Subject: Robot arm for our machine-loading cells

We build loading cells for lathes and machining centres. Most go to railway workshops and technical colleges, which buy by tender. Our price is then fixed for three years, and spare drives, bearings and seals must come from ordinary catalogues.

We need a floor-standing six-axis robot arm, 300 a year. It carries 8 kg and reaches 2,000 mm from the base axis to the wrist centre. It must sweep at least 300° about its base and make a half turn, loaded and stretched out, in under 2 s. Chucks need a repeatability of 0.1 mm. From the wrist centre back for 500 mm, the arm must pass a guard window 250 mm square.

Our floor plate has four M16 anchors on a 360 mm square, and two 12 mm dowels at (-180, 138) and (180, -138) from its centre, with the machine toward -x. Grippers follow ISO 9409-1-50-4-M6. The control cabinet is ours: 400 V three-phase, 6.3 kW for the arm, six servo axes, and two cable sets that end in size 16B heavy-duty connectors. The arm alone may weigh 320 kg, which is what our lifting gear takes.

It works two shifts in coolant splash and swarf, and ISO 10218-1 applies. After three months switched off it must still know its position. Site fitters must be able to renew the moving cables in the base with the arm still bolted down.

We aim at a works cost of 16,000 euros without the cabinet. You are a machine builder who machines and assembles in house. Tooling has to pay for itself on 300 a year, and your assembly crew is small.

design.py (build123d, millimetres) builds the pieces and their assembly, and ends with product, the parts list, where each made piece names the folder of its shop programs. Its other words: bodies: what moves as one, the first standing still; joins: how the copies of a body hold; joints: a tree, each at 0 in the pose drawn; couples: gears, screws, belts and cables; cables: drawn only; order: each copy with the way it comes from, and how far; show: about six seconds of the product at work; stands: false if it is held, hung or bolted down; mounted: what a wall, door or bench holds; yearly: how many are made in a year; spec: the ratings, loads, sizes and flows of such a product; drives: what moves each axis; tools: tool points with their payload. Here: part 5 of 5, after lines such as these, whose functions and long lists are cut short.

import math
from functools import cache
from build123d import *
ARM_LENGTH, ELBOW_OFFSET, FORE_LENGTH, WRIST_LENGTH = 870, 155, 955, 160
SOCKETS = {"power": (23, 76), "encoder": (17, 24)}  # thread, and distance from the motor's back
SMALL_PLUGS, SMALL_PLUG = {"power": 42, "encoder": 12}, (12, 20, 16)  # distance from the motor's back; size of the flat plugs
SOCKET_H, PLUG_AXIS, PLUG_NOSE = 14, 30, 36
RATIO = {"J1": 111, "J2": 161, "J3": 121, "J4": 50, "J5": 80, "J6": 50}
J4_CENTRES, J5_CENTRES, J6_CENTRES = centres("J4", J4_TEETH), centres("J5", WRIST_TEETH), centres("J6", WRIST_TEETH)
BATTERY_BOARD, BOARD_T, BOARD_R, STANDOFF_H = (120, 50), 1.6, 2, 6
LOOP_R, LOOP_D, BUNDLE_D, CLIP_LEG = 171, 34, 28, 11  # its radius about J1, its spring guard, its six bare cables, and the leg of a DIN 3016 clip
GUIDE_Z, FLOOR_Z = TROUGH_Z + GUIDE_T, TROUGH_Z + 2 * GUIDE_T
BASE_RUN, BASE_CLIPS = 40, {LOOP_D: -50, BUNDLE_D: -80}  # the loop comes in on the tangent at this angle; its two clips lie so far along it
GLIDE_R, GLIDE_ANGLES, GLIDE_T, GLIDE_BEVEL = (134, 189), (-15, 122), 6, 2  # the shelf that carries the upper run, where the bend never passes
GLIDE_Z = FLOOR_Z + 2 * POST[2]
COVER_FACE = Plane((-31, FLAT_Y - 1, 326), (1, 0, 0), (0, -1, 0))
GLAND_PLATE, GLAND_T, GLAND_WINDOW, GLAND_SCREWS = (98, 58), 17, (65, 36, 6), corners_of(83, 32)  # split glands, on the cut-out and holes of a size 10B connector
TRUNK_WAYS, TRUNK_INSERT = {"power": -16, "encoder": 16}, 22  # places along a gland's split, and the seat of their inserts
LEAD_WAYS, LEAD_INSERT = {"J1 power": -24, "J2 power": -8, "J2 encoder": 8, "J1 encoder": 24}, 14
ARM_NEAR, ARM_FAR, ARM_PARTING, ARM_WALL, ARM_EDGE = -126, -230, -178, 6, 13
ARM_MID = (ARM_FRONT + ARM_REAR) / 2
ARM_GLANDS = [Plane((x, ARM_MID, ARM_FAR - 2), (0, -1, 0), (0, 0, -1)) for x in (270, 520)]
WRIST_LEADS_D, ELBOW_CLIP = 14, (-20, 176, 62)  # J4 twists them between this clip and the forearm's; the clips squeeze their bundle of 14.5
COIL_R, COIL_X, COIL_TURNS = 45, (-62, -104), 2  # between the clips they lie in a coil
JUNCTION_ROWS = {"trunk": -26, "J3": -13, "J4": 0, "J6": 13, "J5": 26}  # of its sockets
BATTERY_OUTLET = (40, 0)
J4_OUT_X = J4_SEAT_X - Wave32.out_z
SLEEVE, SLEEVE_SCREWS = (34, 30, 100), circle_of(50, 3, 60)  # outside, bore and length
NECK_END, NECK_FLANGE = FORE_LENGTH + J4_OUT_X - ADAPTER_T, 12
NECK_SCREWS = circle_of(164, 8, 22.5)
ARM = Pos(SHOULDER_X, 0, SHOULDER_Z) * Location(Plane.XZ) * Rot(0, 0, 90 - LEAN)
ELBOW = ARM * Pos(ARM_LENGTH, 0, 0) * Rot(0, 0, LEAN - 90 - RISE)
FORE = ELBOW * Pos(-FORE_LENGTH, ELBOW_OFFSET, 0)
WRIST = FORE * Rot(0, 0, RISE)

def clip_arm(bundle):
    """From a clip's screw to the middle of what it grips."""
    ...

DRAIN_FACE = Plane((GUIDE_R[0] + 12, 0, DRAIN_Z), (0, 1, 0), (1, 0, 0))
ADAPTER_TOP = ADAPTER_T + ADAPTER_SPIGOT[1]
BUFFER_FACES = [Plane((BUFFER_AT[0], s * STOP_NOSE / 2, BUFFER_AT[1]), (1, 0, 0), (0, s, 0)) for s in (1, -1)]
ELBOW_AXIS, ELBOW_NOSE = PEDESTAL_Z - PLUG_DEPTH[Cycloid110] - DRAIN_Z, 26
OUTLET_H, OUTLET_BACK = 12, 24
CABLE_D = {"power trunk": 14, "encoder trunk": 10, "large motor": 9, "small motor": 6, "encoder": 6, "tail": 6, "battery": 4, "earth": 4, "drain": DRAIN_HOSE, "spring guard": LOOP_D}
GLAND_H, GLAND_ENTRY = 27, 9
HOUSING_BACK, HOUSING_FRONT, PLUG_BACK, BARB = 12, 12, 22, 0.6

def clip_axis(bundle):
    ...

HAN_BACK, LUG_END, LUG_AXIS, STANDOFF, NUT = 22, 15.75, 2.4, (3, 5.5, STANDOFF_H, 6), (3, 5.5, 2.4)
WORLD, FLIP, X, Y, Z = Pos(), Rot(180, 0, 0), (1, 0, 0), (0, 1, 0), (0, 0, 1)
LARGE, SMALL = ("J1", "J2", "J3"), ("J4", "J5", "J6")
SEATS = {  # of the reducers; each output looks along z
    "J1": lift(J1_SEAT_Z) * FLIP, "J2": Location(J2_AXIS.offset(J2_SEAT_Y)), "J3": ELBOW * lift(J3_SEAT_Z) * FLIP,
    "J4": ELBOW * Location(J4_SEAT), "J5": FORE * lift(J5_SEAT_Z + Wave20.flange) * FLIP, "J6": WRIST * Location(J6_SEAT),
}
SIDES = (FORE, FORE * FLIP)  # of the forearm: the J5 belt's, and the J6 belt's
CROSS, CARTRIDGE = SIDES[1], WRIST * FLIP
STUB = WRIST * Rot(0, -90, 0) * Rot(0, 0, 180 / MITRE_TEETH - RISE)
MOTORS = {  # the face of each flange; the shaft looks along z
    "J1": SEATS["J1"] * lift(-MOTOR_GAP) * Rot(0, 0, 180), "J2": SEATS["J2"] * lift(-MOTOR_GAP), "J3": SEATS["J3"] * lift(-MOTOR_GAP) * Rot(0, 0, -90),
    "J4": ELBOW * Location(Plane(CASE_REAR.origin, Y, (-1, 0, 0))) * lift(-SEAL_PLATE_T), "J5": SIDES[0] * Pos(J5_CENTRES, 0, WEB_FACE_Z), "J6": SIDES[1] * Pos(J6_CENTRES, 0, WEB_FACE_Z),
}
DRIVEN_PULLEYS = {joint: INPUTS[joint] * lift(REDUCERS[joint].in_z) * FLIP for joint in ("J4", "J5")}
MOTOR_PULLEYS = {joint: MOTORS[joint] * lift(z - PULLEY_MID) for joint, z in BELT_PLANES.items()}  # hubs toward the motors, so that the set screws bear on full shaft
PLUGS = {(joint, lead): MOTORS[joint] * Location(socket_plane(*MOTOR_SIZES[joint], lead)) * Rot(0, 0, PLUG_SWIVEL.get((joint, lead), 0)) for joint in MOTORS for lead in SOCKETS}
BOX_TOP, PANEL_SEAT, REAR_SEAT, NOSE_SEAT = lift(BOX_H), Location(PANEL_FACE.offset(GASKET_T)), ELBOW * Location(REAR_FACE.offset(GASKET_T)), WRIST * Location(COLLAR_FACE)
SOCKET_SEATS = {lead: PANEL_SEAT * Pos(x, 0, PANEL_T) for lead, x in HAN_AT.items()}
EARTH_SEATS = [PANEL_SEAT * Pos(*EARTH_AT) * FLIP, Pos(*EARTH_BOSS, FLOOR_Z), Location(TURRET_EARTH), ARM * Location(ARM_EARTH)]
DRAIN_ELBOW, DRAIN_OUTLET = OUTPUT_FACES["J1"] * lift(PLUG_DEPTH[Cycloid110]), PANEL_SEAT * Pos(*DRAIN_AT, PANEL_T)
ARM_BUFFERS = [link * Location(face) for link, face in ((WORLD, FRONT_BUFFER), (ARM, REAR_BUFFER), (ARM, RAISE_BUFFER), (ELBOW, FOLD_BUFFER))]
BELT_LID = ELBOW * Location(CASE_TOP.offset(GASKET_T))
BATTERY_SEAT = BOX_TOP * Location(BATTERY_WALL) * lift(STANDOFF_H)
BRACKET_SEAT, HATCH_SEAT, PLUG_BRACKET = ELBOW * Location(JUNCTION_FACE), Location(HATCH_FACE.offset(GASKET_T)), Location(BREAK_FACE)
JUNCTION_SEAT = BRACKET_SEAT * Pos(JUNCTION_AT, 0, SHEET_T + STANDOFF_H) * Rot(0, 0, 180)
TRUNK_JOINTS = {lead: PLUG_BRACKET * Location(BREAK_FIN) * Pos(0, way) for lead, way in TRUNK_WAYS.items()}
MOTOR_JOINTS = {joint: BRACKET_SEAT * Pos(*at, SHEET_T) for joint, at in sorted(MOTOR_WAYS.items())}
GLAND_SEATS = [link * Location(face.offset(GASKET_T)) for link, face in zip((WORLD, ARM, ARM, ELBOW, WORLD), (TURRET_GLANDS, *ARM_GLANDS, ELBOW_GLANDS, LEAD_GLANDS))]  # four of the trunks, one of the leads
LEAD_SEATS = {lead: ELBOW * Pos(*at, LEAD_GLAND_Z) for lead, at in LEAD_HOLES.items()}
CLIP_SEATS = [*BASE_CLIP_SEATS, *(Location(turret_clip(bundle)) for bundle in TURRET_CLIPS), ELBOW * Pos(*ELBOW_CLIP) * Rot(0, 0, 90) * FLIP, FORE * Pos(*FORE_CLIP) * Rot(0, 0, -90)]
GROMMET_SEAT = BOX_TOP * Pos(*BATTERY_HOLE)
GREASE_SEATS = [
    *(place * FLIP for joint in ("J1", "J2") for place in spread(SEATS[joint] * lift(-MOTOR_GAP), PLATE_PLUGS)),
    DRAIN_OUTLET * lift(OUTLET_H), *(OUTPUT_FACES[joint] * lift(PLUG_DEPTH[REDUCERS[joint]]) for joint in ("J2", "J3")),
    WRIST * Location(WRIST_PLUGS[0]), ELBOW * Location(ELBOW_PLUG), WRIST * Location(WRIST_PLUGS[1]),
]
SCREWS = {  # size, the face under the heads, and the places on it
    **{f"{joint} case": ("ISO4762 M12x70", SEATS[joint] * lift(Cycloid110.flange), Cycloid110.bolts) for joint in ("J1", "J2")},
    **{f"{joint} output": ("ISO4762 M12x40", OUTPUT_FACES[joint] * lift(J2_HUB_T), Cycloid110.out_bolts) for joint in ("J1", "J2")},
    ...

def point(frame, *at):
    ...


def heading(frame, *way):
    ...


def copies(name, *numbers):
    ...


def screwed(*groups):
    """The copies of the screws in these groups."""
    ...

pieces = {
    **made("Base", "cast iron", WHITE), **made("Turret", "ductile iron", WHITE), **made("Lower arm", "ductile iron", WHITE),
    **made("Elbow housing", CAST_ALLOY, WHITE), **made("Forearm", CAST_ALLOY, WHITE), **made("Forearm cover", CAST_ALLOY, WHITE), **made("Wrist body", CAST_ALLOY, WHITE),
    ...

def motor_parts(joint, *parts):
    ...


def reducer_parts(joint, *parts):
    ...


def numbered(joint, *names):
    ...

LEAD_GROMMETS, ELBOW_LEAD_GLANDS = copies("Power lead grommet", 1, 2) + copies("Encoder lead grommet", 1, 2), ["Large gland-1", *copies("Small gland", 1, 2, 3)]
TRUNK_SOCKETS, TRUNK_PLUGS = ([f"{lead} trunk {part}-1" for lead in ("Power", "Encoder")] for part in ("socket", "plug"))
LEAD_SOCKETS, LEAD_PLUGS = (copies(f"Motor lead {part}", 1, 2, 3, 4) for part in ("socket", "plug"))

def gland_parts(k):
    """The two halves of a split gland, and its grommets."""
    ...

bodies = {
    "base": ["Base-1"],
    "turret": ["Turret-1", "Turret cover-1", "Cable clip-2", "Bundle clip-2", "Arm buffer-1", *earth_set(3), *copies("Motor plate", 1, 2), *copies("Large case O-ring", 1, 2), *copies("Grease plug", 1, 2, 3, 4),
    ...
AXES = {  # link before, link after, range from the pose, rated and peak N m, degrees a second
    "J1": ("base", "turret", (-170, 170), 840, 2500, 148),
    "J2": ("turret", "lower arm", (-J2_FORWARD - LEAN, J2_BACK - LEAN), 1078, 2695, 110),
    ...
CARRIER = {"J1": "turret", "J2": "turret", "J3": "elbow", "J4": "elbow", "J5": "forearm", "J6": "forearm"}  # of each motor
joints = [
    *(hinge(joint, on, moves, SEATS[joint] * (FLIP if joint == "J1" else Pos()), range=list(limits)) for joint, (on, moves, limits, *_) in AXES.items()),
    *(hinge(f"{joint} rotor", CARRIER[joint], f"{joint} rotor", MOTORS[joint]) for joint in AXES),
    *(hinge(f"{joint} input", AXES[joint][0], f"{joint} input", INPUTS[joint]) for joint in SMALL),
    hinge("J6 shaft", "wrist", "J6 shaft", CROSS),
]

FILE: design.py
couples = [  # the outputs of the cycloidal units turn with their inputs, those of the strain wave units against them
    *({"follows": f"{joint} rotor", "drive": joint, "ratio": way * RATIO[joint], "between": reducer_parts(joint, "input", "output"), "unit": True} for joint, way in zip(LARGE, (1, 1, -1))),
    *({"follows": f"{joint} input", "drive": joint, "ratio": -RATIO[joint], "between": reducer_parts(joint, "input", "output"), "unit": True} for joint in SMALL),
    # The cross shaft is counted from the wrist, so the J6 motor turns with J5 as well; the couples leave that share to the drive's "with"
    {"follows": "J6 shaft", "drive": "J6 input", "ratio": -1, "between": copies("Mitre gear", 1, 2)},
    *({"follows": f"{joint} rotor", "drive": shaft, "between": [*numbered(joint, "Motor pulley"), f"{joint} pulley-1"], "belt": f"{joint} belt-1"} for joint, shaft in zip(SMALL, ("J4 input", "J5 input", "J6 shaft"))),
]
# Flange sealant closes the machined joints of the belt case, of the bearing cartridge and of the nose, and the seats of the strain wave units; it holds nothing.
joins = [
    *([f"Dowel-{k}", link, "press"] for k, link in enumerate(("Base-1", "Lower arm-1", "Lower arm-1"), 1)),
    *([f"Input seal-{k}", plate, "press"] for k, plate in enumerate(("Motor plate-1", "Motor plate-2", "Elbow motor plate-1"), 1)),
    *([f"Shaft bearing {ring}-{k}", seat, how] for ring, seat, how in (("inner", "Cross shaft-1", "press"), ("outer", "Bearing cartridge-1", "glue")) for k in (1, 2)),  # the glue is retaining compound
    ["Fork bearing outer-1", "Bearing cap-1", "glue"], ["Fork seal-1", "Bearing cap-1", "press"], ["Shaft seal-1", "Bearing cartridge-1", "press"], ["Flange seal-1", "Wrist nose-1", "press"],
    *([f"Small dowel-{k}", f"{joint} reducer output-1", "glue"] for k, joint in enumerate(SMALL, 1)), ["Small dowel-4", "Roll flange-1", "press"],
    ["Nose dowel-1", "Wrist body-1", "press"], ["Small grommet-1", "Base-1", "press"],  # the rubber grips the drilled hole behind its lip
    ["Base seal-1", "Base-1", "press"],  # it is stretched on the rim
    *([socket, "Plug bracket-1" if socket in TRUNK_SOCKETS else "Junction bracket-1", "snap"] for socket in TRUNK_SOCKETS + LEAD_SOCKETS),
    *([plug, socket, "snap"] for plug, socket in zip(TRUNK_PLUGS + LEAD_PLUGS, TRUNK_SOCKETS + LEAD_SOCKETS)),
    *([cell, "Battery board-1", "solder"] for cell in copies("Cell", 1, 2)),  # only the holder is soldered: the cell clips into it
]


# ---------------------------------------------------------------- order of assembly
def put(frame, travel, *names, way=Z):
    """The copies come in along the frame's z; from behind, if the travel is negative."""
    return {"put": list(names), "from": heading(frame, *(math.copysign(1, travel) * v for v in way)), "travel": abs(travel)}


def tighten(group, travel=100):
    return put(SCREWS[group][1], travel, *screwed(group))


def group(name, first, *steps):
    return {"group": name, "steps": [{"put": first if isinstance(first, list) else [first]}, *steps]}


def stretch(*names):
    return {"put": list(names), "in_place": "wound"}


def large_motor(joint):
    """The input gear is keyed and screwed to the shaft in full view; its taper then leads it through the seal, from the air side."""
    motor = MOTORS[joint]
    return group(f"{joint} motor", motor_parts(joint), put(motor, 20, *numbered(joint, "Large motor key"), way=X), put(motor, 60, *numbered(joint, "Motor O-ring")),
                 put(motor, 60, *reducer_parts(joint, "input")), put(motor, 20, *numbered(joint, "Bonded seal")), tighten(f"{joint} gear"))


def sealed_plate(joint, plate, *more):
    return group(f"{joint} plate", plate, put(MOTORS[joint], -60, *numbered(joint, "Input seal")), *more)


def fit_motor(joint):
    return [put(MOTORS[joint], -200, f"@{joint} motor"), tighten(f"{joint} motor", 260)]


def large_reducer(joint, size, k):
    seat = SEATS[joint]
    return group(f"{joint} reducer", reducer_parts(joint, "case", "output"), put(seat, -60, f"{size} case O-ring-{k}"), put(seat, 20, f"{size} output O-ring-{k}"))


def small_drive(joint):
    motor = MOTORS[joint]
    return group(f"{joint} motor", motor_parts(joint), put(motor, 20, *numbered(joint, "Small motor key"), way=X), put(motor, 40, *numbered(joint, "Motor pulley")), put(MOTOR_PULLEYS[joint], 30, *numbered(joint, "Set screw"), way=Y),
                 put(motor, 20, *numbered(joint, "Flat power plug", "Flat encoder plug"), way=X))


def glands(k):
    """A split gland is closed round its cables, which have their plugs on."""
    first, second, grommets = gland_parts(k)
    return group(f"glands {k}", first, put(GLAND_SEATS[k - 1], -30, *grommets, way=Y), put(GLAND_SEATS[k - 1], -40, second, way=Y))


def fit_glands(k):
    return [put(GLAND_SEATS[k - 1], 100, f"Gland gasket-{k}"), put(GLAND_SEATS[k - 1], 100, f"@glands {k}"), tighten(f"glands {k}")]


def steer(names, *moves):
    """Several straight moves, each a frame and a step in it, from the place outward."""
    return {"put": names, "path": [[round(a - b, 3) for a, b in zip(point(frame, *step), point(frame, 0, 0, 0))] for frame, step in moves]}


def fit_plugs(joint):
    away = {"J1": [(WORLD, (0, -70, 0)), (WORLD, (0, 0, 420))], "J2": [(WORLD, (0, -200, 0))], "J3": [(ELBOW, (0, 0, 150))]}
    return steer(numbered(joint, "Power plug", "Encoder plug"), (PLUGS[joint, "power"], (0, 0, 12)), *away[joint])


def fit_buffers(*numbers):
    return [put(ARM_BUFFERS[k - 1], 20, f"Arm buffer-{k}") for k in numbers]


def earth(k, travel):
    seat = EARTH_SEATS[k - 1]
    return [put(seat, travel, f"Earth terminal-{k}"), put(seat, travel, f"Safety washer-{k + 4}"), tighten(f"earth {k}", travel)]


def keyed_gear(shaft, k):
    return [put(shaft, 20, f"Gear key-{k}", way=X), put(shaft, -30, f"Mitre gear-{k}"), put(shaft, 40, f"Set screw-{k + 3}", way=Y)]


order = [
    *(glands(k) for k in (1, 2, 3, 4, 5)),
    *(large_motor(joint) for joint in LARGE),
    sealed_plate("J1", "Motor plate-1", put(MOTORS["J1"], -30, *copies("Grease plug", 1, 2)), *fit_motor("J1")),
    sealed_plate("J2", "Motor plate-2", put(MOTORS["J2"], -30, *copies("Grease plug", 3, 4))),
    sealed_plate("J3", "Elbow motor plate-1", put(MOTORS["J3"], 60, "Elbow plate O-ring-1")),
    large_reducer("J1", "Large", 1), large_reducer("J2", "Large", 2), large_reducer("J3", "Elbow", 1),
    *(small_drive(joint) for joint in SMALL),
    group("turret", "Turret-1",
          *(step for joint in ("J1", "J2") for step in (put(SEATS[joint], 400, f"@{joint} plate"), put(SEATS[joint], 200, f"@{joint} reducer"), tighten(f"{joint} case", 150))),
          fit_plugs("J1"), *fit_motor("J2"), fit_plugs("J2"), *fit_buffers(1), *earth(3, 30),
          put(Location(COVER_FACE), 120, "Turret cover-1"), tighten("turret cover")),
    group("lower arm", "Lower arm-1", put(ARM, 60, *copies("Dowel", 2, 3)), *fit_buffers(2, 3), *earth(4, 30)),
    group("J4 drive", "Belt case-1", put(ELBOW, -100, "Nut plate-1"), put(MOTORS["J4"], -30, "Seal plate-1"), put(MOTORS["J4"], -60, "@J4 motor"), put(MOTORS["J4"], -160, *copies("Safety washer", 1, 2, 3, 4)), tighten("J4 motor", 160)),
    *(group(f"{joint} reducer", reducer_parts(joint), put(SEATS[joint], 20, f"Small dowel-{k}"), put(DRIVEN_PULLEYS[joint], 30, f"{joint} pulley-1"), tighten(f"{joint} pulley")) for k, joint in enumerate(("J4", "J5"), 1)),
    group("roll flange", "Roll flange-1", put(SEATS["J4"], 20, "Small dowel-4")),
    group("junction", "Junction bracket-1", put(BRACKET_SEAT, 20, *copies("Standoff", 5, 6, 7, 8)), put(BRACKET_SEAT, -20, *copies("Nut", 1, 2, 3, 4)),
          put(BRACKET_SEAT, 40, "Junction board-1"), tighten("junction board"), put(BRACKET_SEAT, -30, *LEAD_SOCKETS)),
    group("trunk sockets", "Plug bracket-1", put(TRUNK_JOINTS["power"], -30, *TRUNK_SOCKETS)),
    group("elbow", "Elbow housing-1", *fit_buffers(4), put(SEATS["J3"], -100, "@J3 plate"), tighten("J3 plate", 260), put(SEATS["J3"], 160, "@J3 reducer"), tighten("J3 case", 150), *fit_motor("J3"), fit_plugs("J3"), put(GREASE_SEATS[8], 30, "Grease plug-9"),
          put(ELBOW, 60, *ELBOW_LEAD_GLANDS), put(SEATS["J4"], 120, "@J4 reducer"), tighten("J4 case"),
          put(ELBOW, 100, "@J4 drive"), tighten("belt case"), stretch("J4 belt-1"), put(BELT_LID, 30, "Belt gasket-1"), put(BELT_LID, 30, "Belt lid-1"), tighten("belt lid"),
          put(SEATS["J4"], 40, "@roll flange"), tighten("J4 output"), put(SEATS["J4"], 140, "Cable sleeve-1"), tighten("sleeve")),
    *(group(f"{joint} drive", f"Tension plate-{k}", put(MOTORS[joint], -60, f"@{joint} motor"), tighten(f"{joint} motor", 140)) for k, joint in enumerate(("J5", "J6"), 1)),
    group("cartridge", "Bearing cartridge-1", put(CROSS, -30, "Shaft bearing inner-1", "Shaft bearing outer-1"), put(CROSS, -80, "Cross shaft-1"), put(CROSS, 60, "Bearing spacer-1"),
          put(CROSS, 40, "Shaft bearing inner-2", "Shaft bearing outer-2"), put(CROSS, -40, "Shaft seal-1"), *keyed_gear(CROSS, 1)),
    group("cap", "Bearing cap-1", put(CROSS, -30, "Fork bearing inner-1", "Fork bearing outer-1"), put(CROSS, -30, "Fork seal-1")),
    group("J6 reducer", reducer_parts("J6"), put(SEATS["J6"], 20, "Small dowel-3"), put(STUB, -30, "Stub shaft-1"), tighten("stub"), *keyed_gear(STUB, 2)),
    group("nose", "Wrist nose-1", put(NOSE_SEAT, 30, "Flange seal-1")),
    group("forearm", "Forearm-1", put(CLIP_SEATS[5], 120, "Wrist lead clip-2"), tighten("clip 6", 120), put(FORE, -200, "Wrist body-1", way=X), put(FORE, 100, "@J5 reducer"), tighten("J5 case"), tighten("J5 output", 140),
          put(CROSS, 100, "@cartridge"), tighten("cartridge"), put(CROSS, 60, "@cap"), tighten("cap"), steer(["Pulley key-1"], (CROSS, (4, 0, 0)), (CROSS, (0, 0, 30))), put(CROSS, 40, "J6 pulley-1"), put(CROSS, 30, "End washer-1"), tighten("J6 pulley"),
          put(SEATS["J6"], 120, "@J6 reducer"), tighten("J6 case"), put(SEATS["J6"], 40, "Tool flange-1"), tighten("J6 output"), put(NOSE_SEAT, 80, "Nose dowel-1"), put(NOSE_SEAT, 80, "@nose"), tighten("nose"), put(GREASE_SEATS[7], 20, "Grease plug-8"), put(GREASE_SEATS[9], 20, "Grease plug-10"),
          *(step for k, joint in enumerate(("J5", "J6"), 1) for step in (put(MOTORS[joint], 160, f"@{joint} drive"), stretch(f"{joint} belt-1"), tighten(f"{joint} plate")))),
    group("panel", "Connector panel-1", put(PANEL_SEAT, 40, "Power socket-1", "Encoder socket-1"), tighten("power socket"), tighten("encoder socket"), *earth(1, 30),
          put(DRAIN_OUTLET, 40, "Drain outlet-1"), put(DRAIN_OUTLET, 20, "Grease plug-5")),
    group("battery board", "Battery board-1", put(BATTERY_SEAT, 30, *copies("Cell", 1, 2))),
    group("battery box", "Battery box-1", put(BATTERY_SEAT, 70, *copies("Standoff", 1, 2, 3, 4))),
    group("stop", "Stop block-1", *(put(Location(face), 30, f"Buffer-{k}") for k, face in enumerate(BUFFER_FACES, 1))),
    {"put": ["Base-1"]}, put(BOX_TOP, 100, "Dowel-1", "Small grommet-1"), put(BOX_TOP, 220, "Loop liner-1"), put(BOX_TOP, 220, "Loop guide-1"), *earth(2, 220),
    *(step for k, clip in ((1, "Cable clip-1"), (2, "Bundle clip-1")) for step in (steer([clip], (WORLD, (0, 0, 20)), (WORLD, (220, 0, 0))), tighten(f"clip {k}", 220))),
    put(BOX_TOP, 220, *copies("Shelf post", 1, 2, 3)), put(BOX_TOP, 140, *copies("Shelf post", 4, 5, 6)), put(BOX_TOP, 60, "Loop shelf-1"), tighten("shelf"), put(BOX_TOP, 60, "@stop"), tighten("stop"),
    put(BOX_TOP, 100, "Base seal-1"), put(BOX_TOP, 100, "@turret"), tighten("J1 output", 160), put(SEATS["J1"], 160, "Drain elbow-1"),
    *fit_glands(5), *(step for k, clip in ((3, "Cable clip-2"), (4, "Bundle clip-2")) for step in (steer([clip], (WORLD, (8, 4, 44)), (WORLD, (0, 100, 0))), tighten(f"clip {k}"))),
    put(SEATS["J2"], 150, "@lower arm"), tighten("J2 output"), put(SEATS["J2"], 80, "Grease plug-6"),
    put(SEATS["J3"], -60, "@elbow"), tighten("J3 output", 140), put(SEATS["J3"], 120, "Grease plug-7"),
    put(SEATS["J4"], 60, "@forearm"), *(steer([name], (SCREWS["neck"][1], (0, 0, 30)), (SCREWS["neck"][1], (*at, 0))) for name, at in zip(screwed("neck"), NECK_SCREWS)),
    # The arm's trunks go in when the links are joined; everything is plugged, and the covers come last.
    steer(["Wrist lead clip-1"], (ELBOW, (0, 0, -40)), (ELBOW, (200, 0, 0))), tighten("clip 5", 180), put(BRACKET_SEAT, 140, "@junction"), tighten("junction bracket", 140), put(BRACKET_SEAT, 140, *LEAD_PLUGS),
    put(PLUG_BRACKET, 120, "@trunk sockets"), tighten("plug bracket", 120), steer(TRUNK_PLUGS, (TRUNK_JOINTS["power"], (0, 0, 16)), (PLUG_BRACKET, (0, 0, 100))), *(step for k in (1, 2, 3, 4) for step in fit_glands(k)),
    put(REAR_SEAT, 30, "Elbow gasket-1"), put(REAR_SEAT, 60, "Elbow cover-1"), tighten("elbow cover"), put(HATCH_SEAT, 30, "Hatch gasket-1"), put(HATCH_SEAT, 60, "Hatch cover-1"), tighten("hatch"),
    *(step for k, side in enumerate(SIDES, 1) for step in (put(side, 40, f"Cover gasket-{k}"), put(side, 40, f"Forearm cover-{k}"), tighten(f"cover {k}"))),
    put(PANEL_SEAT, 40, "Panel gasket-1"), put(PANEL_SEAT, 60, "@panel"), tighten("panel"), put(BOX_TOP, 100, "Box gasket-1"), put(BOX_TOP, 100, "@battery box"), tighten("battery box"),
    put(BATTERY_SEAT, 100, "@battery board"), tighten("battery board"), put(BATTERY_SEAT, 30, "Lid gasket-1"), put(BOX_TOP, 120, "Battery lid-1"), tighten("lid"),
]


# ---------------------------------------------------------------- cables and their ways
def via(body, frame, at, way):
    return [body, point(frame, *at), heading(frame, *way)]


def over(body, frame, places):
    """Places that a cable passes in any direction."""
    return [[body, point(frame, *at), None] for at in places]


def smooth(stops):
    """Gives those places the directions in which a springy cable would lie."""
    steps = [Vector(b[1]) - Vector(a[1]) for a, b in zip(stops, stops[1:])]
    ways = [Vector(way or (0, 0, 0)) for *_, way in stops]
    for k in 6 * [k for k, (*_, way) in enumerate(stops) if not way]:
        before, after = ((steps[i].normalized() * 3 - ways[j]) / steps[i].length for i, j in ((k - 1, k - 1), (k, k + 1)))
        ways[k] = (before + after).normalized()
    return [[body, at, heading(WORLD, *way)] for (body, at, _), way in zip(stops, ways)]


def back(stops):
    return [[body, at, way and [-v for v in way]] for body, at, way in stops[::-1]]


def beside(stops, side, radius, angle):
    """One cable of the bundle that follows these stops, so far off its middle. The angle counts from this side at the first."""
    ways, moved = [Vector(way) for *_, way in stops], []
    side = Vector(side).rotate(Axis((0, 0, 0), ways[0]), angle)
    for (body, at, _), before, way in zip(stops, [ways[0], *ways], ways):
        side -= (before + way) * (side.dot(way) / (1 + before.dot(way)))
        moved.append(via(body, WORLD, Vector(at) + side * radius, way))
    return moved


def cable(kind, *stops):
    return {"d": CABLE_D[kind], "finish": "black rubber", "through": smooth(stops)}


LOOP_CABLES = {  # the kind of each, where it lies round the bundle, and on its socket's insert
    "power trunk": ("power trunk", -45, 18), "J1 power": ("large motor", 42, 0), "J2 power": ("large motor", 99, -14),
    "encoder trunk": ("encoder trunk", -141, 12), "J1 encoder": ("encoder", 173, -8), "J2 encoder": ("encoder", 141, -22),
}
SPARE_PINS = {"panel earth": 32, "base earth": -28, "battery": 28}
LOOP_TURN, LOOP_RISE = 220, 125
WRIST_LEADS = {"J5 encoder": 45, "J6 power": 135, "J6 encoder": 225, "J5 power": 315}  # where each lies round their bundle
COIL_START = 45  # degrees round J4, from the motors' side toward the top
BASE_RUNS = {  # in the connection box: the panel comes 100 mm out before any is taut
    "power trunk": [(290, 21, 108), (261, -22, 116), (238, -48, 96), (216, -47, 71), (201, -26, 52)],
    "encoder trunk": [(269, 35, 82), (267, -29, 56), (242, -41, 41), (201, -12, 32)],
    "J1 power": [(285, 8, 89), (270, -37, 83), (239, -48, 68), (204, 12, 55)],
    "J2 power": [(292, 16, 73), (274, -35, 66), (246, -46, 53), (207, 5, 43)],
    "J1 encoder": [(282, 54, 65), (278, 14, 52), (251, -23, 35), (210, 3, 30)],
    "J2 encoder": [(289, 56, 60), (286, 15, 55), (256, -22, 44), (209, 22, 33)],
    "drain": [(167, 12, 94), (218, 51, 99), (248, 39, 111), (250, -40, 124), (269, -75, 119)],
    "panel earth": [(301, 17, 109), (311, -9, 83)],
    "base earth": [(295, -13, 49), (306, -63, 39), (255, -101, 31), (206, -70, 29)],
    "battery": [(283, 60, 124), (268, 88, 119), (284, 100, 114)],
}
HATCH_RUNS = {  # in the turret's junction box
    "power trunk": [(29, 169, 269), (38, 173, 322), (20, 168, 346)],
    "encoder trunk": [(47, 162, 323), (41, 164, 345), (30, 165, 366)],
    "J1 power": [(18, 179, 271), (25, 169, 297)],
    "J1 encoder": [(-3, 169, 281), (-12, 164, 301)],
    "J2 encoder": [(1, 174, 280), (-1, 170, 296)],
    "J2 power": [(7, 175, 271), (11, 165, 297)],
}
WELL_RUNS = {  # round the J1 motor
    "J1 power": [(22, 105, 310), (-49, 81, 343), (-85, 68, 359)],
    "J1 encoder": [(-32, 99, 319), (-68, 85, 368), (-91, 65, 402)],
    "J2 power": [(-9, 90, 304), (-61, 70, 296), (-89, 15, 302), (-85, -49, 335), (-74, -77, 428)],
    "J2 encoder": [(-18, 96, 300), (-60, 67, 285), (-88, 3, 297), (-85, -58, 324), (-76, -104, 404), (-68, -128, 478)],
}
SHOULDER_RUNS = {  # behind J2
    "power trunk": [(-172, 188, 366), (-223, 250, 412), (-250, 321, 537), (-187, 347, 714), (-82, 332, 802)],
    "encoder trunk": [(-157, 185, 394), (-194, 243, 427), (-215, 323, 532), (-149, 350, 698), (-58, 330, 778)],
}
ELBOW_RUNS = {  # from the motor's side of the casing round the bracket's edge
    "J3 power": [(-74, 115, 41), (-14, 132, 45), (54, 132, 55), (69, 148, 8)],
    "J3 encoder": [(-104, 115, 42), (-65, 128, 51), (-10, 149, 61), (52, 186, 36), (47, 192, 20)],
    "J4 power": [(-96, 201, 46), (-47, 195, 46), (7, 194, 53), (53, 182, 55), (55, 164, 35)],
    "J4 encoder": [(1, 202, 53), (61, 208, 35), (63, 202, 9)],
    "J5 power": [(14, 150, 55), (56, 147, 39), (55, 153, 17)],
    "J5 encoder": [(28, 180, 55), (46, 191, 42), (66, 196, 2)],
    "J6 power": [(40, 153, 54), (60, 149, 46), (65, 159, -5)],
    "J6 encoder": [(24, 157, 43), (54, 179, 26), (58, 191, 3)],
}
TAIL_RUNS = {  # of the trunks' cores, from where their sheaths end
    "J3": [(-44, 175, -51)], "J4": [(-43, 168, -15)], "J5": [(-48, 169, -45)], "J6": [(-24, 161, -38)],
    "encoder": [(-10, 176, -56), (36, 180, -48), (56, 184, -16), (45, 187, 14)],
}
MOTOR_RUNS = {"J3 power": [(-81, 107, 124), (-49, 103, 140)], "J3 encoder": [(-95, 103, 139), (-83, 102, 146)], "J4 power": [(-109, 199, 109), (-100, 194, 117)], "J4 encoder": [(-9, 199, 109), (-21, 194, 118)]}  # outside the casing
COIL_RUN = [(-104, 210, -10), (-106, 189, -34), (-120, 156, -24)]  # from the coil in to the axis
ELBOW_LOOP = [(545, 62, -312), (660, 50, -346), (-55, 70, -322), (-38, 165, -225)]  # behind J3: two places from the lower arm, and two from the elbow
STRAP_RUN = [(10, 140, 436), (0, 215, 436), (-90, 262, 470)]


def from_socket(lead, pin):
    return via("base", SOCKET_SEATS[lead], (0, pin, -HAN_BACK), (0, 0, -1))


def clipped(body, k, bundle, way, along=0):
    return via(body, CLIP_SEATS[k], (-clip_arm(bundle), way * along, clip_axis(bundle)), (0, way, 0))


def loop():
    """From the base's clip along the guide's floor, over the crest, and back under the turret's deck to its clip."""
    low, high = FLOOR_Z + LOOP_D / 2, GLIDE_Z + GLIDE_T + LOOP_D / 2 + 2
    bend = (high - low) / 2

    def around(angle, turn):
        sin, cos = math.sin(math.radians(turn)), math.cos(math.radians(turn))
        return via("base" if turn <= 90 else "turret", Rot(0, 0, angle + math.degrees(bend * sin / LOOP_R)), (LOOP_R, 0, low + bend * (1 - cos)), (0, cos, sin))

    return [clipped("base", 0, LOOP_D, -1), *(around(angle, 0) for angle in range(BASE_RUN, LOOP_TURN, 45)), *(around(LOOP_TURN, turn) for turn in range(0, 181, 45)),
            around((LOOP_TURN + LOOP_RISE) / 2, 180), around(LOOP_RISE, 180), clipped("turret", 2, LOOP_D, 1)]


def rolling_loop(name):
    """From the base's socket into the turret's junction box."""
    kind, angle, pin = LOOP_CABLES[name]
    bundle = beside([clipped("base", 1, BUNDLE_D, -1), *loop(), clipped("turret", 3, BUNDLE_D, 1)], Z, (BUNDLE_D - CABLE_D[kind]) / 2, angle)
    return [from_socket("power" if "power" in name else "encoder", pin), *over("base", WORLD, BASE_RUNS[name]), *bundle, *over("turret", WORLD, HATCH_RUNS[name])]


def through_gland(body, k, way):
    """From the casting's side out."""
    return [via(body, GLAND_SEATS[k], (way, 0, z), Z) for z in (0, GLAND_T)]


def into_plug(joint, lead):
    if joint in LARGE:
        return via(CARRIER[joint], PLUGS[joint, lead], (PLUG_NOSE, 0, PLUG_AXIS), (-1, 0, 0))
    height, width, depth = SMALL_PLUG
    if joint == "J6":
        return via("forearm", PLUGS[joint, lead], (0, 0, height), (0, 0, -1))
    side = Vector(X) if joint == "J5" else Vector(0, 1 if lead == "power" else -1)
    return via(CARRIER[joint], PLUGS[joint, lead], (side.X * width / 2, side.Y * depth / 2, height / 2), -side)


def loop_trunk(lead):
    return cable(f"{lead} trunk", *rolling_loop(f"{lead} trunk"), via("turret", TRUNK_JOINTS[lead], (0, 0, PLUG_BACK), (0, 0, -1)))


def turret_lead(joint, lead):
    name = f"{joint} {lead}"
    return cable(LOOP_CABLES[name][0], *rolling_loop(name), *back(through_gland("turret", 4, LEAD_WAYS[name])), *over("turret", WORLD, WELL_RUNS[name]), into_plug(joint, lead))


def arm_trunk(lead):
    way, run = TRUNK_WAYS[lead], SHOULDER_RUNS[f"{lead} trunk"]
    return cable(
        f"{lead} trunk", via("turret", TRUNK_JOINTS[lead], (0, 0, -HOUSING_BACK), (0, 0, -1)), *through_gland("turret", 0, way), *over("turret", WORLD, run[:2]), *over("lower arm", WORLD, run[2:]),
        *back(through_gland("lower arm", 1, way)), *(via("lower arm", ARM, (plane.origin.X + step, ARM_MID - way, ARM_PARTING + 13), X) for plane, step in zip(ARM_GLANDS, (68, -68))),
        *through_gland("lower arm", 2, way), *over("lower arm", ARM, [(x, y - way, z) for x, y, z in ELBOW_LOOP[:2]]), *over("elbow", ELBOW, [(x + way, y, z) for x, y, z in ELBOW_LOOP[2:]]),
        *back(through_gland("elbow", 3, way)))


def junction(lead, row):
    """From a plug on the elbow's bracket, or from a socket of its board."""
    if lead == "power":
        return via("elbow", MOTOR_JOINTS[row], (0, 0, PLUG_BACK), Z)
    return via("elbow", JUNCTION_SEAT, (0 if row == "trunk" else -6, JUNCTION_ROWS[row], BOARD_T + 6), Z)


def power_tail(joint, angle):
    [start] = beside(back(through_gland("elbow", 3, TRUNK_WAYS["power"]))[1:], heading(ELBOW, *X), CABLE_D["tail"] / math.sqrt(2), angle)
    return cable("tail", start, *over("elbow", ELBOW, TAIL_RUNS[joint]), via("elbow", MOTOR_JOINTS[joint], (0, 0, -HOUSING_BACK), Z))


def elbow_lead(joint, lead):
    name = f"{joint} {lead}"
    gland = [via("elbow", LEAD_SEATS[name], (0, 0, z), Z) for z in (0, GLAND_H)]
    return cable("large motor" if name == "J3 power" else "small motor", junction(lead, joint), *back(over("elbow", ELBOW, ELBOW_RUNS[name])), *gland, *over("elbow", ELBOW, MOTOR_RUNS[name]), into_plug(joint, lead))


def wrist_bundle():
    """From the forearm's clip through the sleeve of J4, and round the coil to the elbow's clip."""
    (x0, x1), steps = COIL_X, 8 * COIL_TURNS
    pitch = (x1 - x0) / (2 * math.pi * COIL_TURNS)
    coil = [via("elbow", ELBOW * Pos(x0 + (x1 - x0) * k / steps, ELBOW_OFFSET) * Rot(-COIL_START - 45 * k, 0, 0), (0, 0, COIL_R), (pitch, COIL_R, 0)) for k in range(steps + 1)]
    return back(smooth([*(clipped("elbow", 4, WRIST_LEADS_D, -1, along) for along in (-6, 6)), *coil, *over("elbow", ELBOW, COIL_RUN), via("elbow", ELBOW, (J4_OUT_X - ADAPTER_TOP + SLEEVE[2], ELBOW_OFFSET, 0), (-1, 0, 0)),
                        via("forearm", FORE, (NECK_END - 20, 0, 0), (-1, 0, 0)), *(clipped("forearm", 5, WRIST_LEADS_D, -1, along) for along in (-6, 6))]))


def wrist_lead(joint, lead):
    name, end = f"{joint} {lead}", into_plug(joint, lead)
    bundle = beside(wrist_bundle(), heading(FORE, *Y), (WRIST_LEADS_D - CABLE_D["small motor"]) / 2, -WRIST_LEADS[name])
    height = point(FORE.inverse(), *end[1])[2]
    past = [via("forearm", FORE, (J6_CENTRES + step, 41, height), (-1, 0, 0)) for step in (36, -36)] if joint == "J5" else []
    return cable("small motor", junction(lead, joint), *back(over("elbow", ELBOW, ELBOW_RUNS[name])), *back(bundle), *past, end)


def into_lug(body, k):
    return via(body, EARTH_SEATS[k], (LUG_END, 0, LUG_AXIS), (-1, 0, 0))


# Supply, all from the controller's cabinet, which has the main switch and the fuses, through the two sockets of the base:
#   six servo amplifiers, 3 x 400 V: J1 and J2 6 A (18 A peak), J3 4.5 A (13 A), J4 1.4 A (4 A), J5 and J6 0.8 A (2.4 A);
#   six brake outputs, 24 V DC: 0.9 A on J1 to J3, 0.3 A on J4 to J6; encoder supply 5 V DC, 0.15 A each;
#   encoder back-up 3.6 V, 0.3 mA, from the battery board, behind its fuse, to the encoder socket.
# Protective earth runs from the power socket to a screw of its own on the panel and on the base, and in the power leads to each motor's frame, which earths the link that carries it.
#   The lower arm carries none: a 4 mm2 strap, tied to the trunks, bonds it to the turret across J2.
# The cabinet's two-channel stop circuit takes the torque off all amplifiers and drops the brake outputs, so that the springs close the brakes.
# J1, J2: winding, earth and brake by a 9 mm lead (4 x 1.5 + 2 x 0.5 mm2) from the power socket; encoder by a 6 mm lead (RS-485, 5 V, back-up) from the encoder socket.
# J3 to J6: the 14 mm trunk (4 x 1.5 + 12 x 0.5 + 8 x 0.34 mm2) ends in four tails of six cores, each in its own keyed socket on the elbow's bracket, and the 10 mm trunk on the junction board.
#   There each motor's power and brake lead and its encoder lead plug in: those of J3 and J4 leave by glands, those of J5 and J6 through the sleeve of J4.
#   The 10 mm trunk (2 x 0.75 + 12 x 0.14 mm2, 3.8 m) brings the 0.6 A of four encoders on its thick pair, which drops 0.11 V; a thin pair senses the 5 V at the board for the cabinet's supply.
# The harness is made and tested on the bench, with all its plugs on, in three parts: the loop of J1, the arm's two trunks, and the leads of J3 to J6. Each passes its windows, and split glands close round it.
# The six cables of J1's loop lie greased in one close-wound steel spring guard. At each end one clip grips the guard, and a second the bare cables. It rolls between guide and liner, and its upper run glides on the shelf.
#   It is changed with the robot standing: its clips are reached through the base's panel and the turret's hatch, and the old loop draws the new one in.
# The wrist's leads are torsion cable for 360 degrees a metre. 1.1 m of them lies free between their clips, so J4 asks under half of that. The sleeve that binds their coil isn't drawn
cables = [
    *(part(lead) for part in (loop_trunk, arm_trunk) for lead in SOCKETS),
    *(turret_lead(joint, lead) for joint in ("J1", "J2") for lead in SOCKETS),
    *(power_tail(joint, angle) for joint, angle in (("J6", -45), ("J3", 45), ("J4", 135), ("J5", -135))),
    cable("tail", back(through_gland("elbow", 3, TRUNK_WAYS["encoder"]))[1], *over("elbow", ELBOW, TAIL_RUNS["encoder"]), *back([junction("encoder", "trunk")])),
    *(elbow_lead(joint, lead) for joint in ("J3", "J4") for lead in SOCKETS),
    *(wrist_lead(joint, lead) for joint in ("J5", "J6") for lead in SOCKETS),
    cable("battery", via("base", BATTERY_SEAT, (*BATTERY_OUTLET, BOARD_T + 6), Z), via("base", BOX_TOP, (314.5, 45.5, 25), (0.1, 0.3, -1)), *(via("base", GROMMET_SEAT, (0, 0, z), (0, 0, -1)) for z in (2, -9)),
          *over("base", WORLD, BASE_RUNS["battery"]), *back([from_socket("encoder", SPARE_PINS["battery"])])),
    *(cable("earth", from_socket("power", SPARE_PINS[name]), *over("base", WORLD, BASE_RUNS[name]), into_lug("base", k)) for k, name in enumerate(("panel earth", "base earth"))),
    cable("earth", *back([into_lug("turret", 2)]), *over("turret", WORLD, STRAP_RUN), via("lower arm", WORLD, (-190, 284, 570), Z), via("lower arm", ARM, (125, ARM_MID, ARM_FAR - 34), (1, 0, 0.6)), into_lug("lower arm", 3)),
    {**cable("spring guard", clipped("base", 0, LOOP_D, -1, -8), *loop(), clipped("turret", 2, LOOP_D, 1, 8)), "finish": "steel"},
    cable("drain", via("base", DRAIN_ELBOW, (ELBOW_NOSE, 0, ELBOW_AXIS), X), via("base", Location(DRAIN_FACE), (0, 0, 0), Z), *over("base", WORLD, BASE_RUNS["drain"]), via("base", DRAIN_OUTLET, (0, 0, -OUTLET_BACK), Z)),
]

product = {
    "name": "Six-axis industrial robot arm, 8 kg, 2000 mm",
    "yearly": 300,
    "pieces": pieces, "bodies": bodies, "joins": joins, "joints": joints, "couples": couples,
    "drives": [{"joint": joint, "by": motor_parts(joint, "stator", "rotor"), "rated": rated, "peak": peak, "speed": speed, "brake": True, **({"with": "J5"} if joint == "J6" else {})} for joint, (*_, rated, peak, speed) in AXES.items()],
    "tools": [{"on": "Tool flange-1", "at": point(WRIST, -WRIST_LENGTH, 0, 0), "payload_kg": 8}],
    "cables": cables,
    "order": order,
    "show": [
        {"move": {"J1": 60, "J2": -60, "J3": 5, "J5": -35}, "seconds": 1.1},
        {"move": {"J2": -88, "J3": 8, "J5": -10, "J6": 90}, "seconds": 0.8},
        {"move": {"J2": -45, "J3": 0, "J5": -45}, "seconds": 0.8},
        {"move": {"J1": -115, "J2": -40, "J3": -15, "J4": 90, "J5": 0, "J6": -180}, "seconds": 1.6},
        {"move": {"J2": -75, "J3": 30, "J4": 0, "J5": 44}, "seconds": 0.9},
        {"move": {joint: 0 for joint in AXES}, "seconds": 1.3},
    ],
    "stands": False, "mounted": ["Base-1"],  # by four M16 anchors and two dowels, which are the user's
    "spec": {"grams": 240000, "volts": 400, "watts": 6300, "mates": [["Tool flange-1", "PCD 50"]]},
}
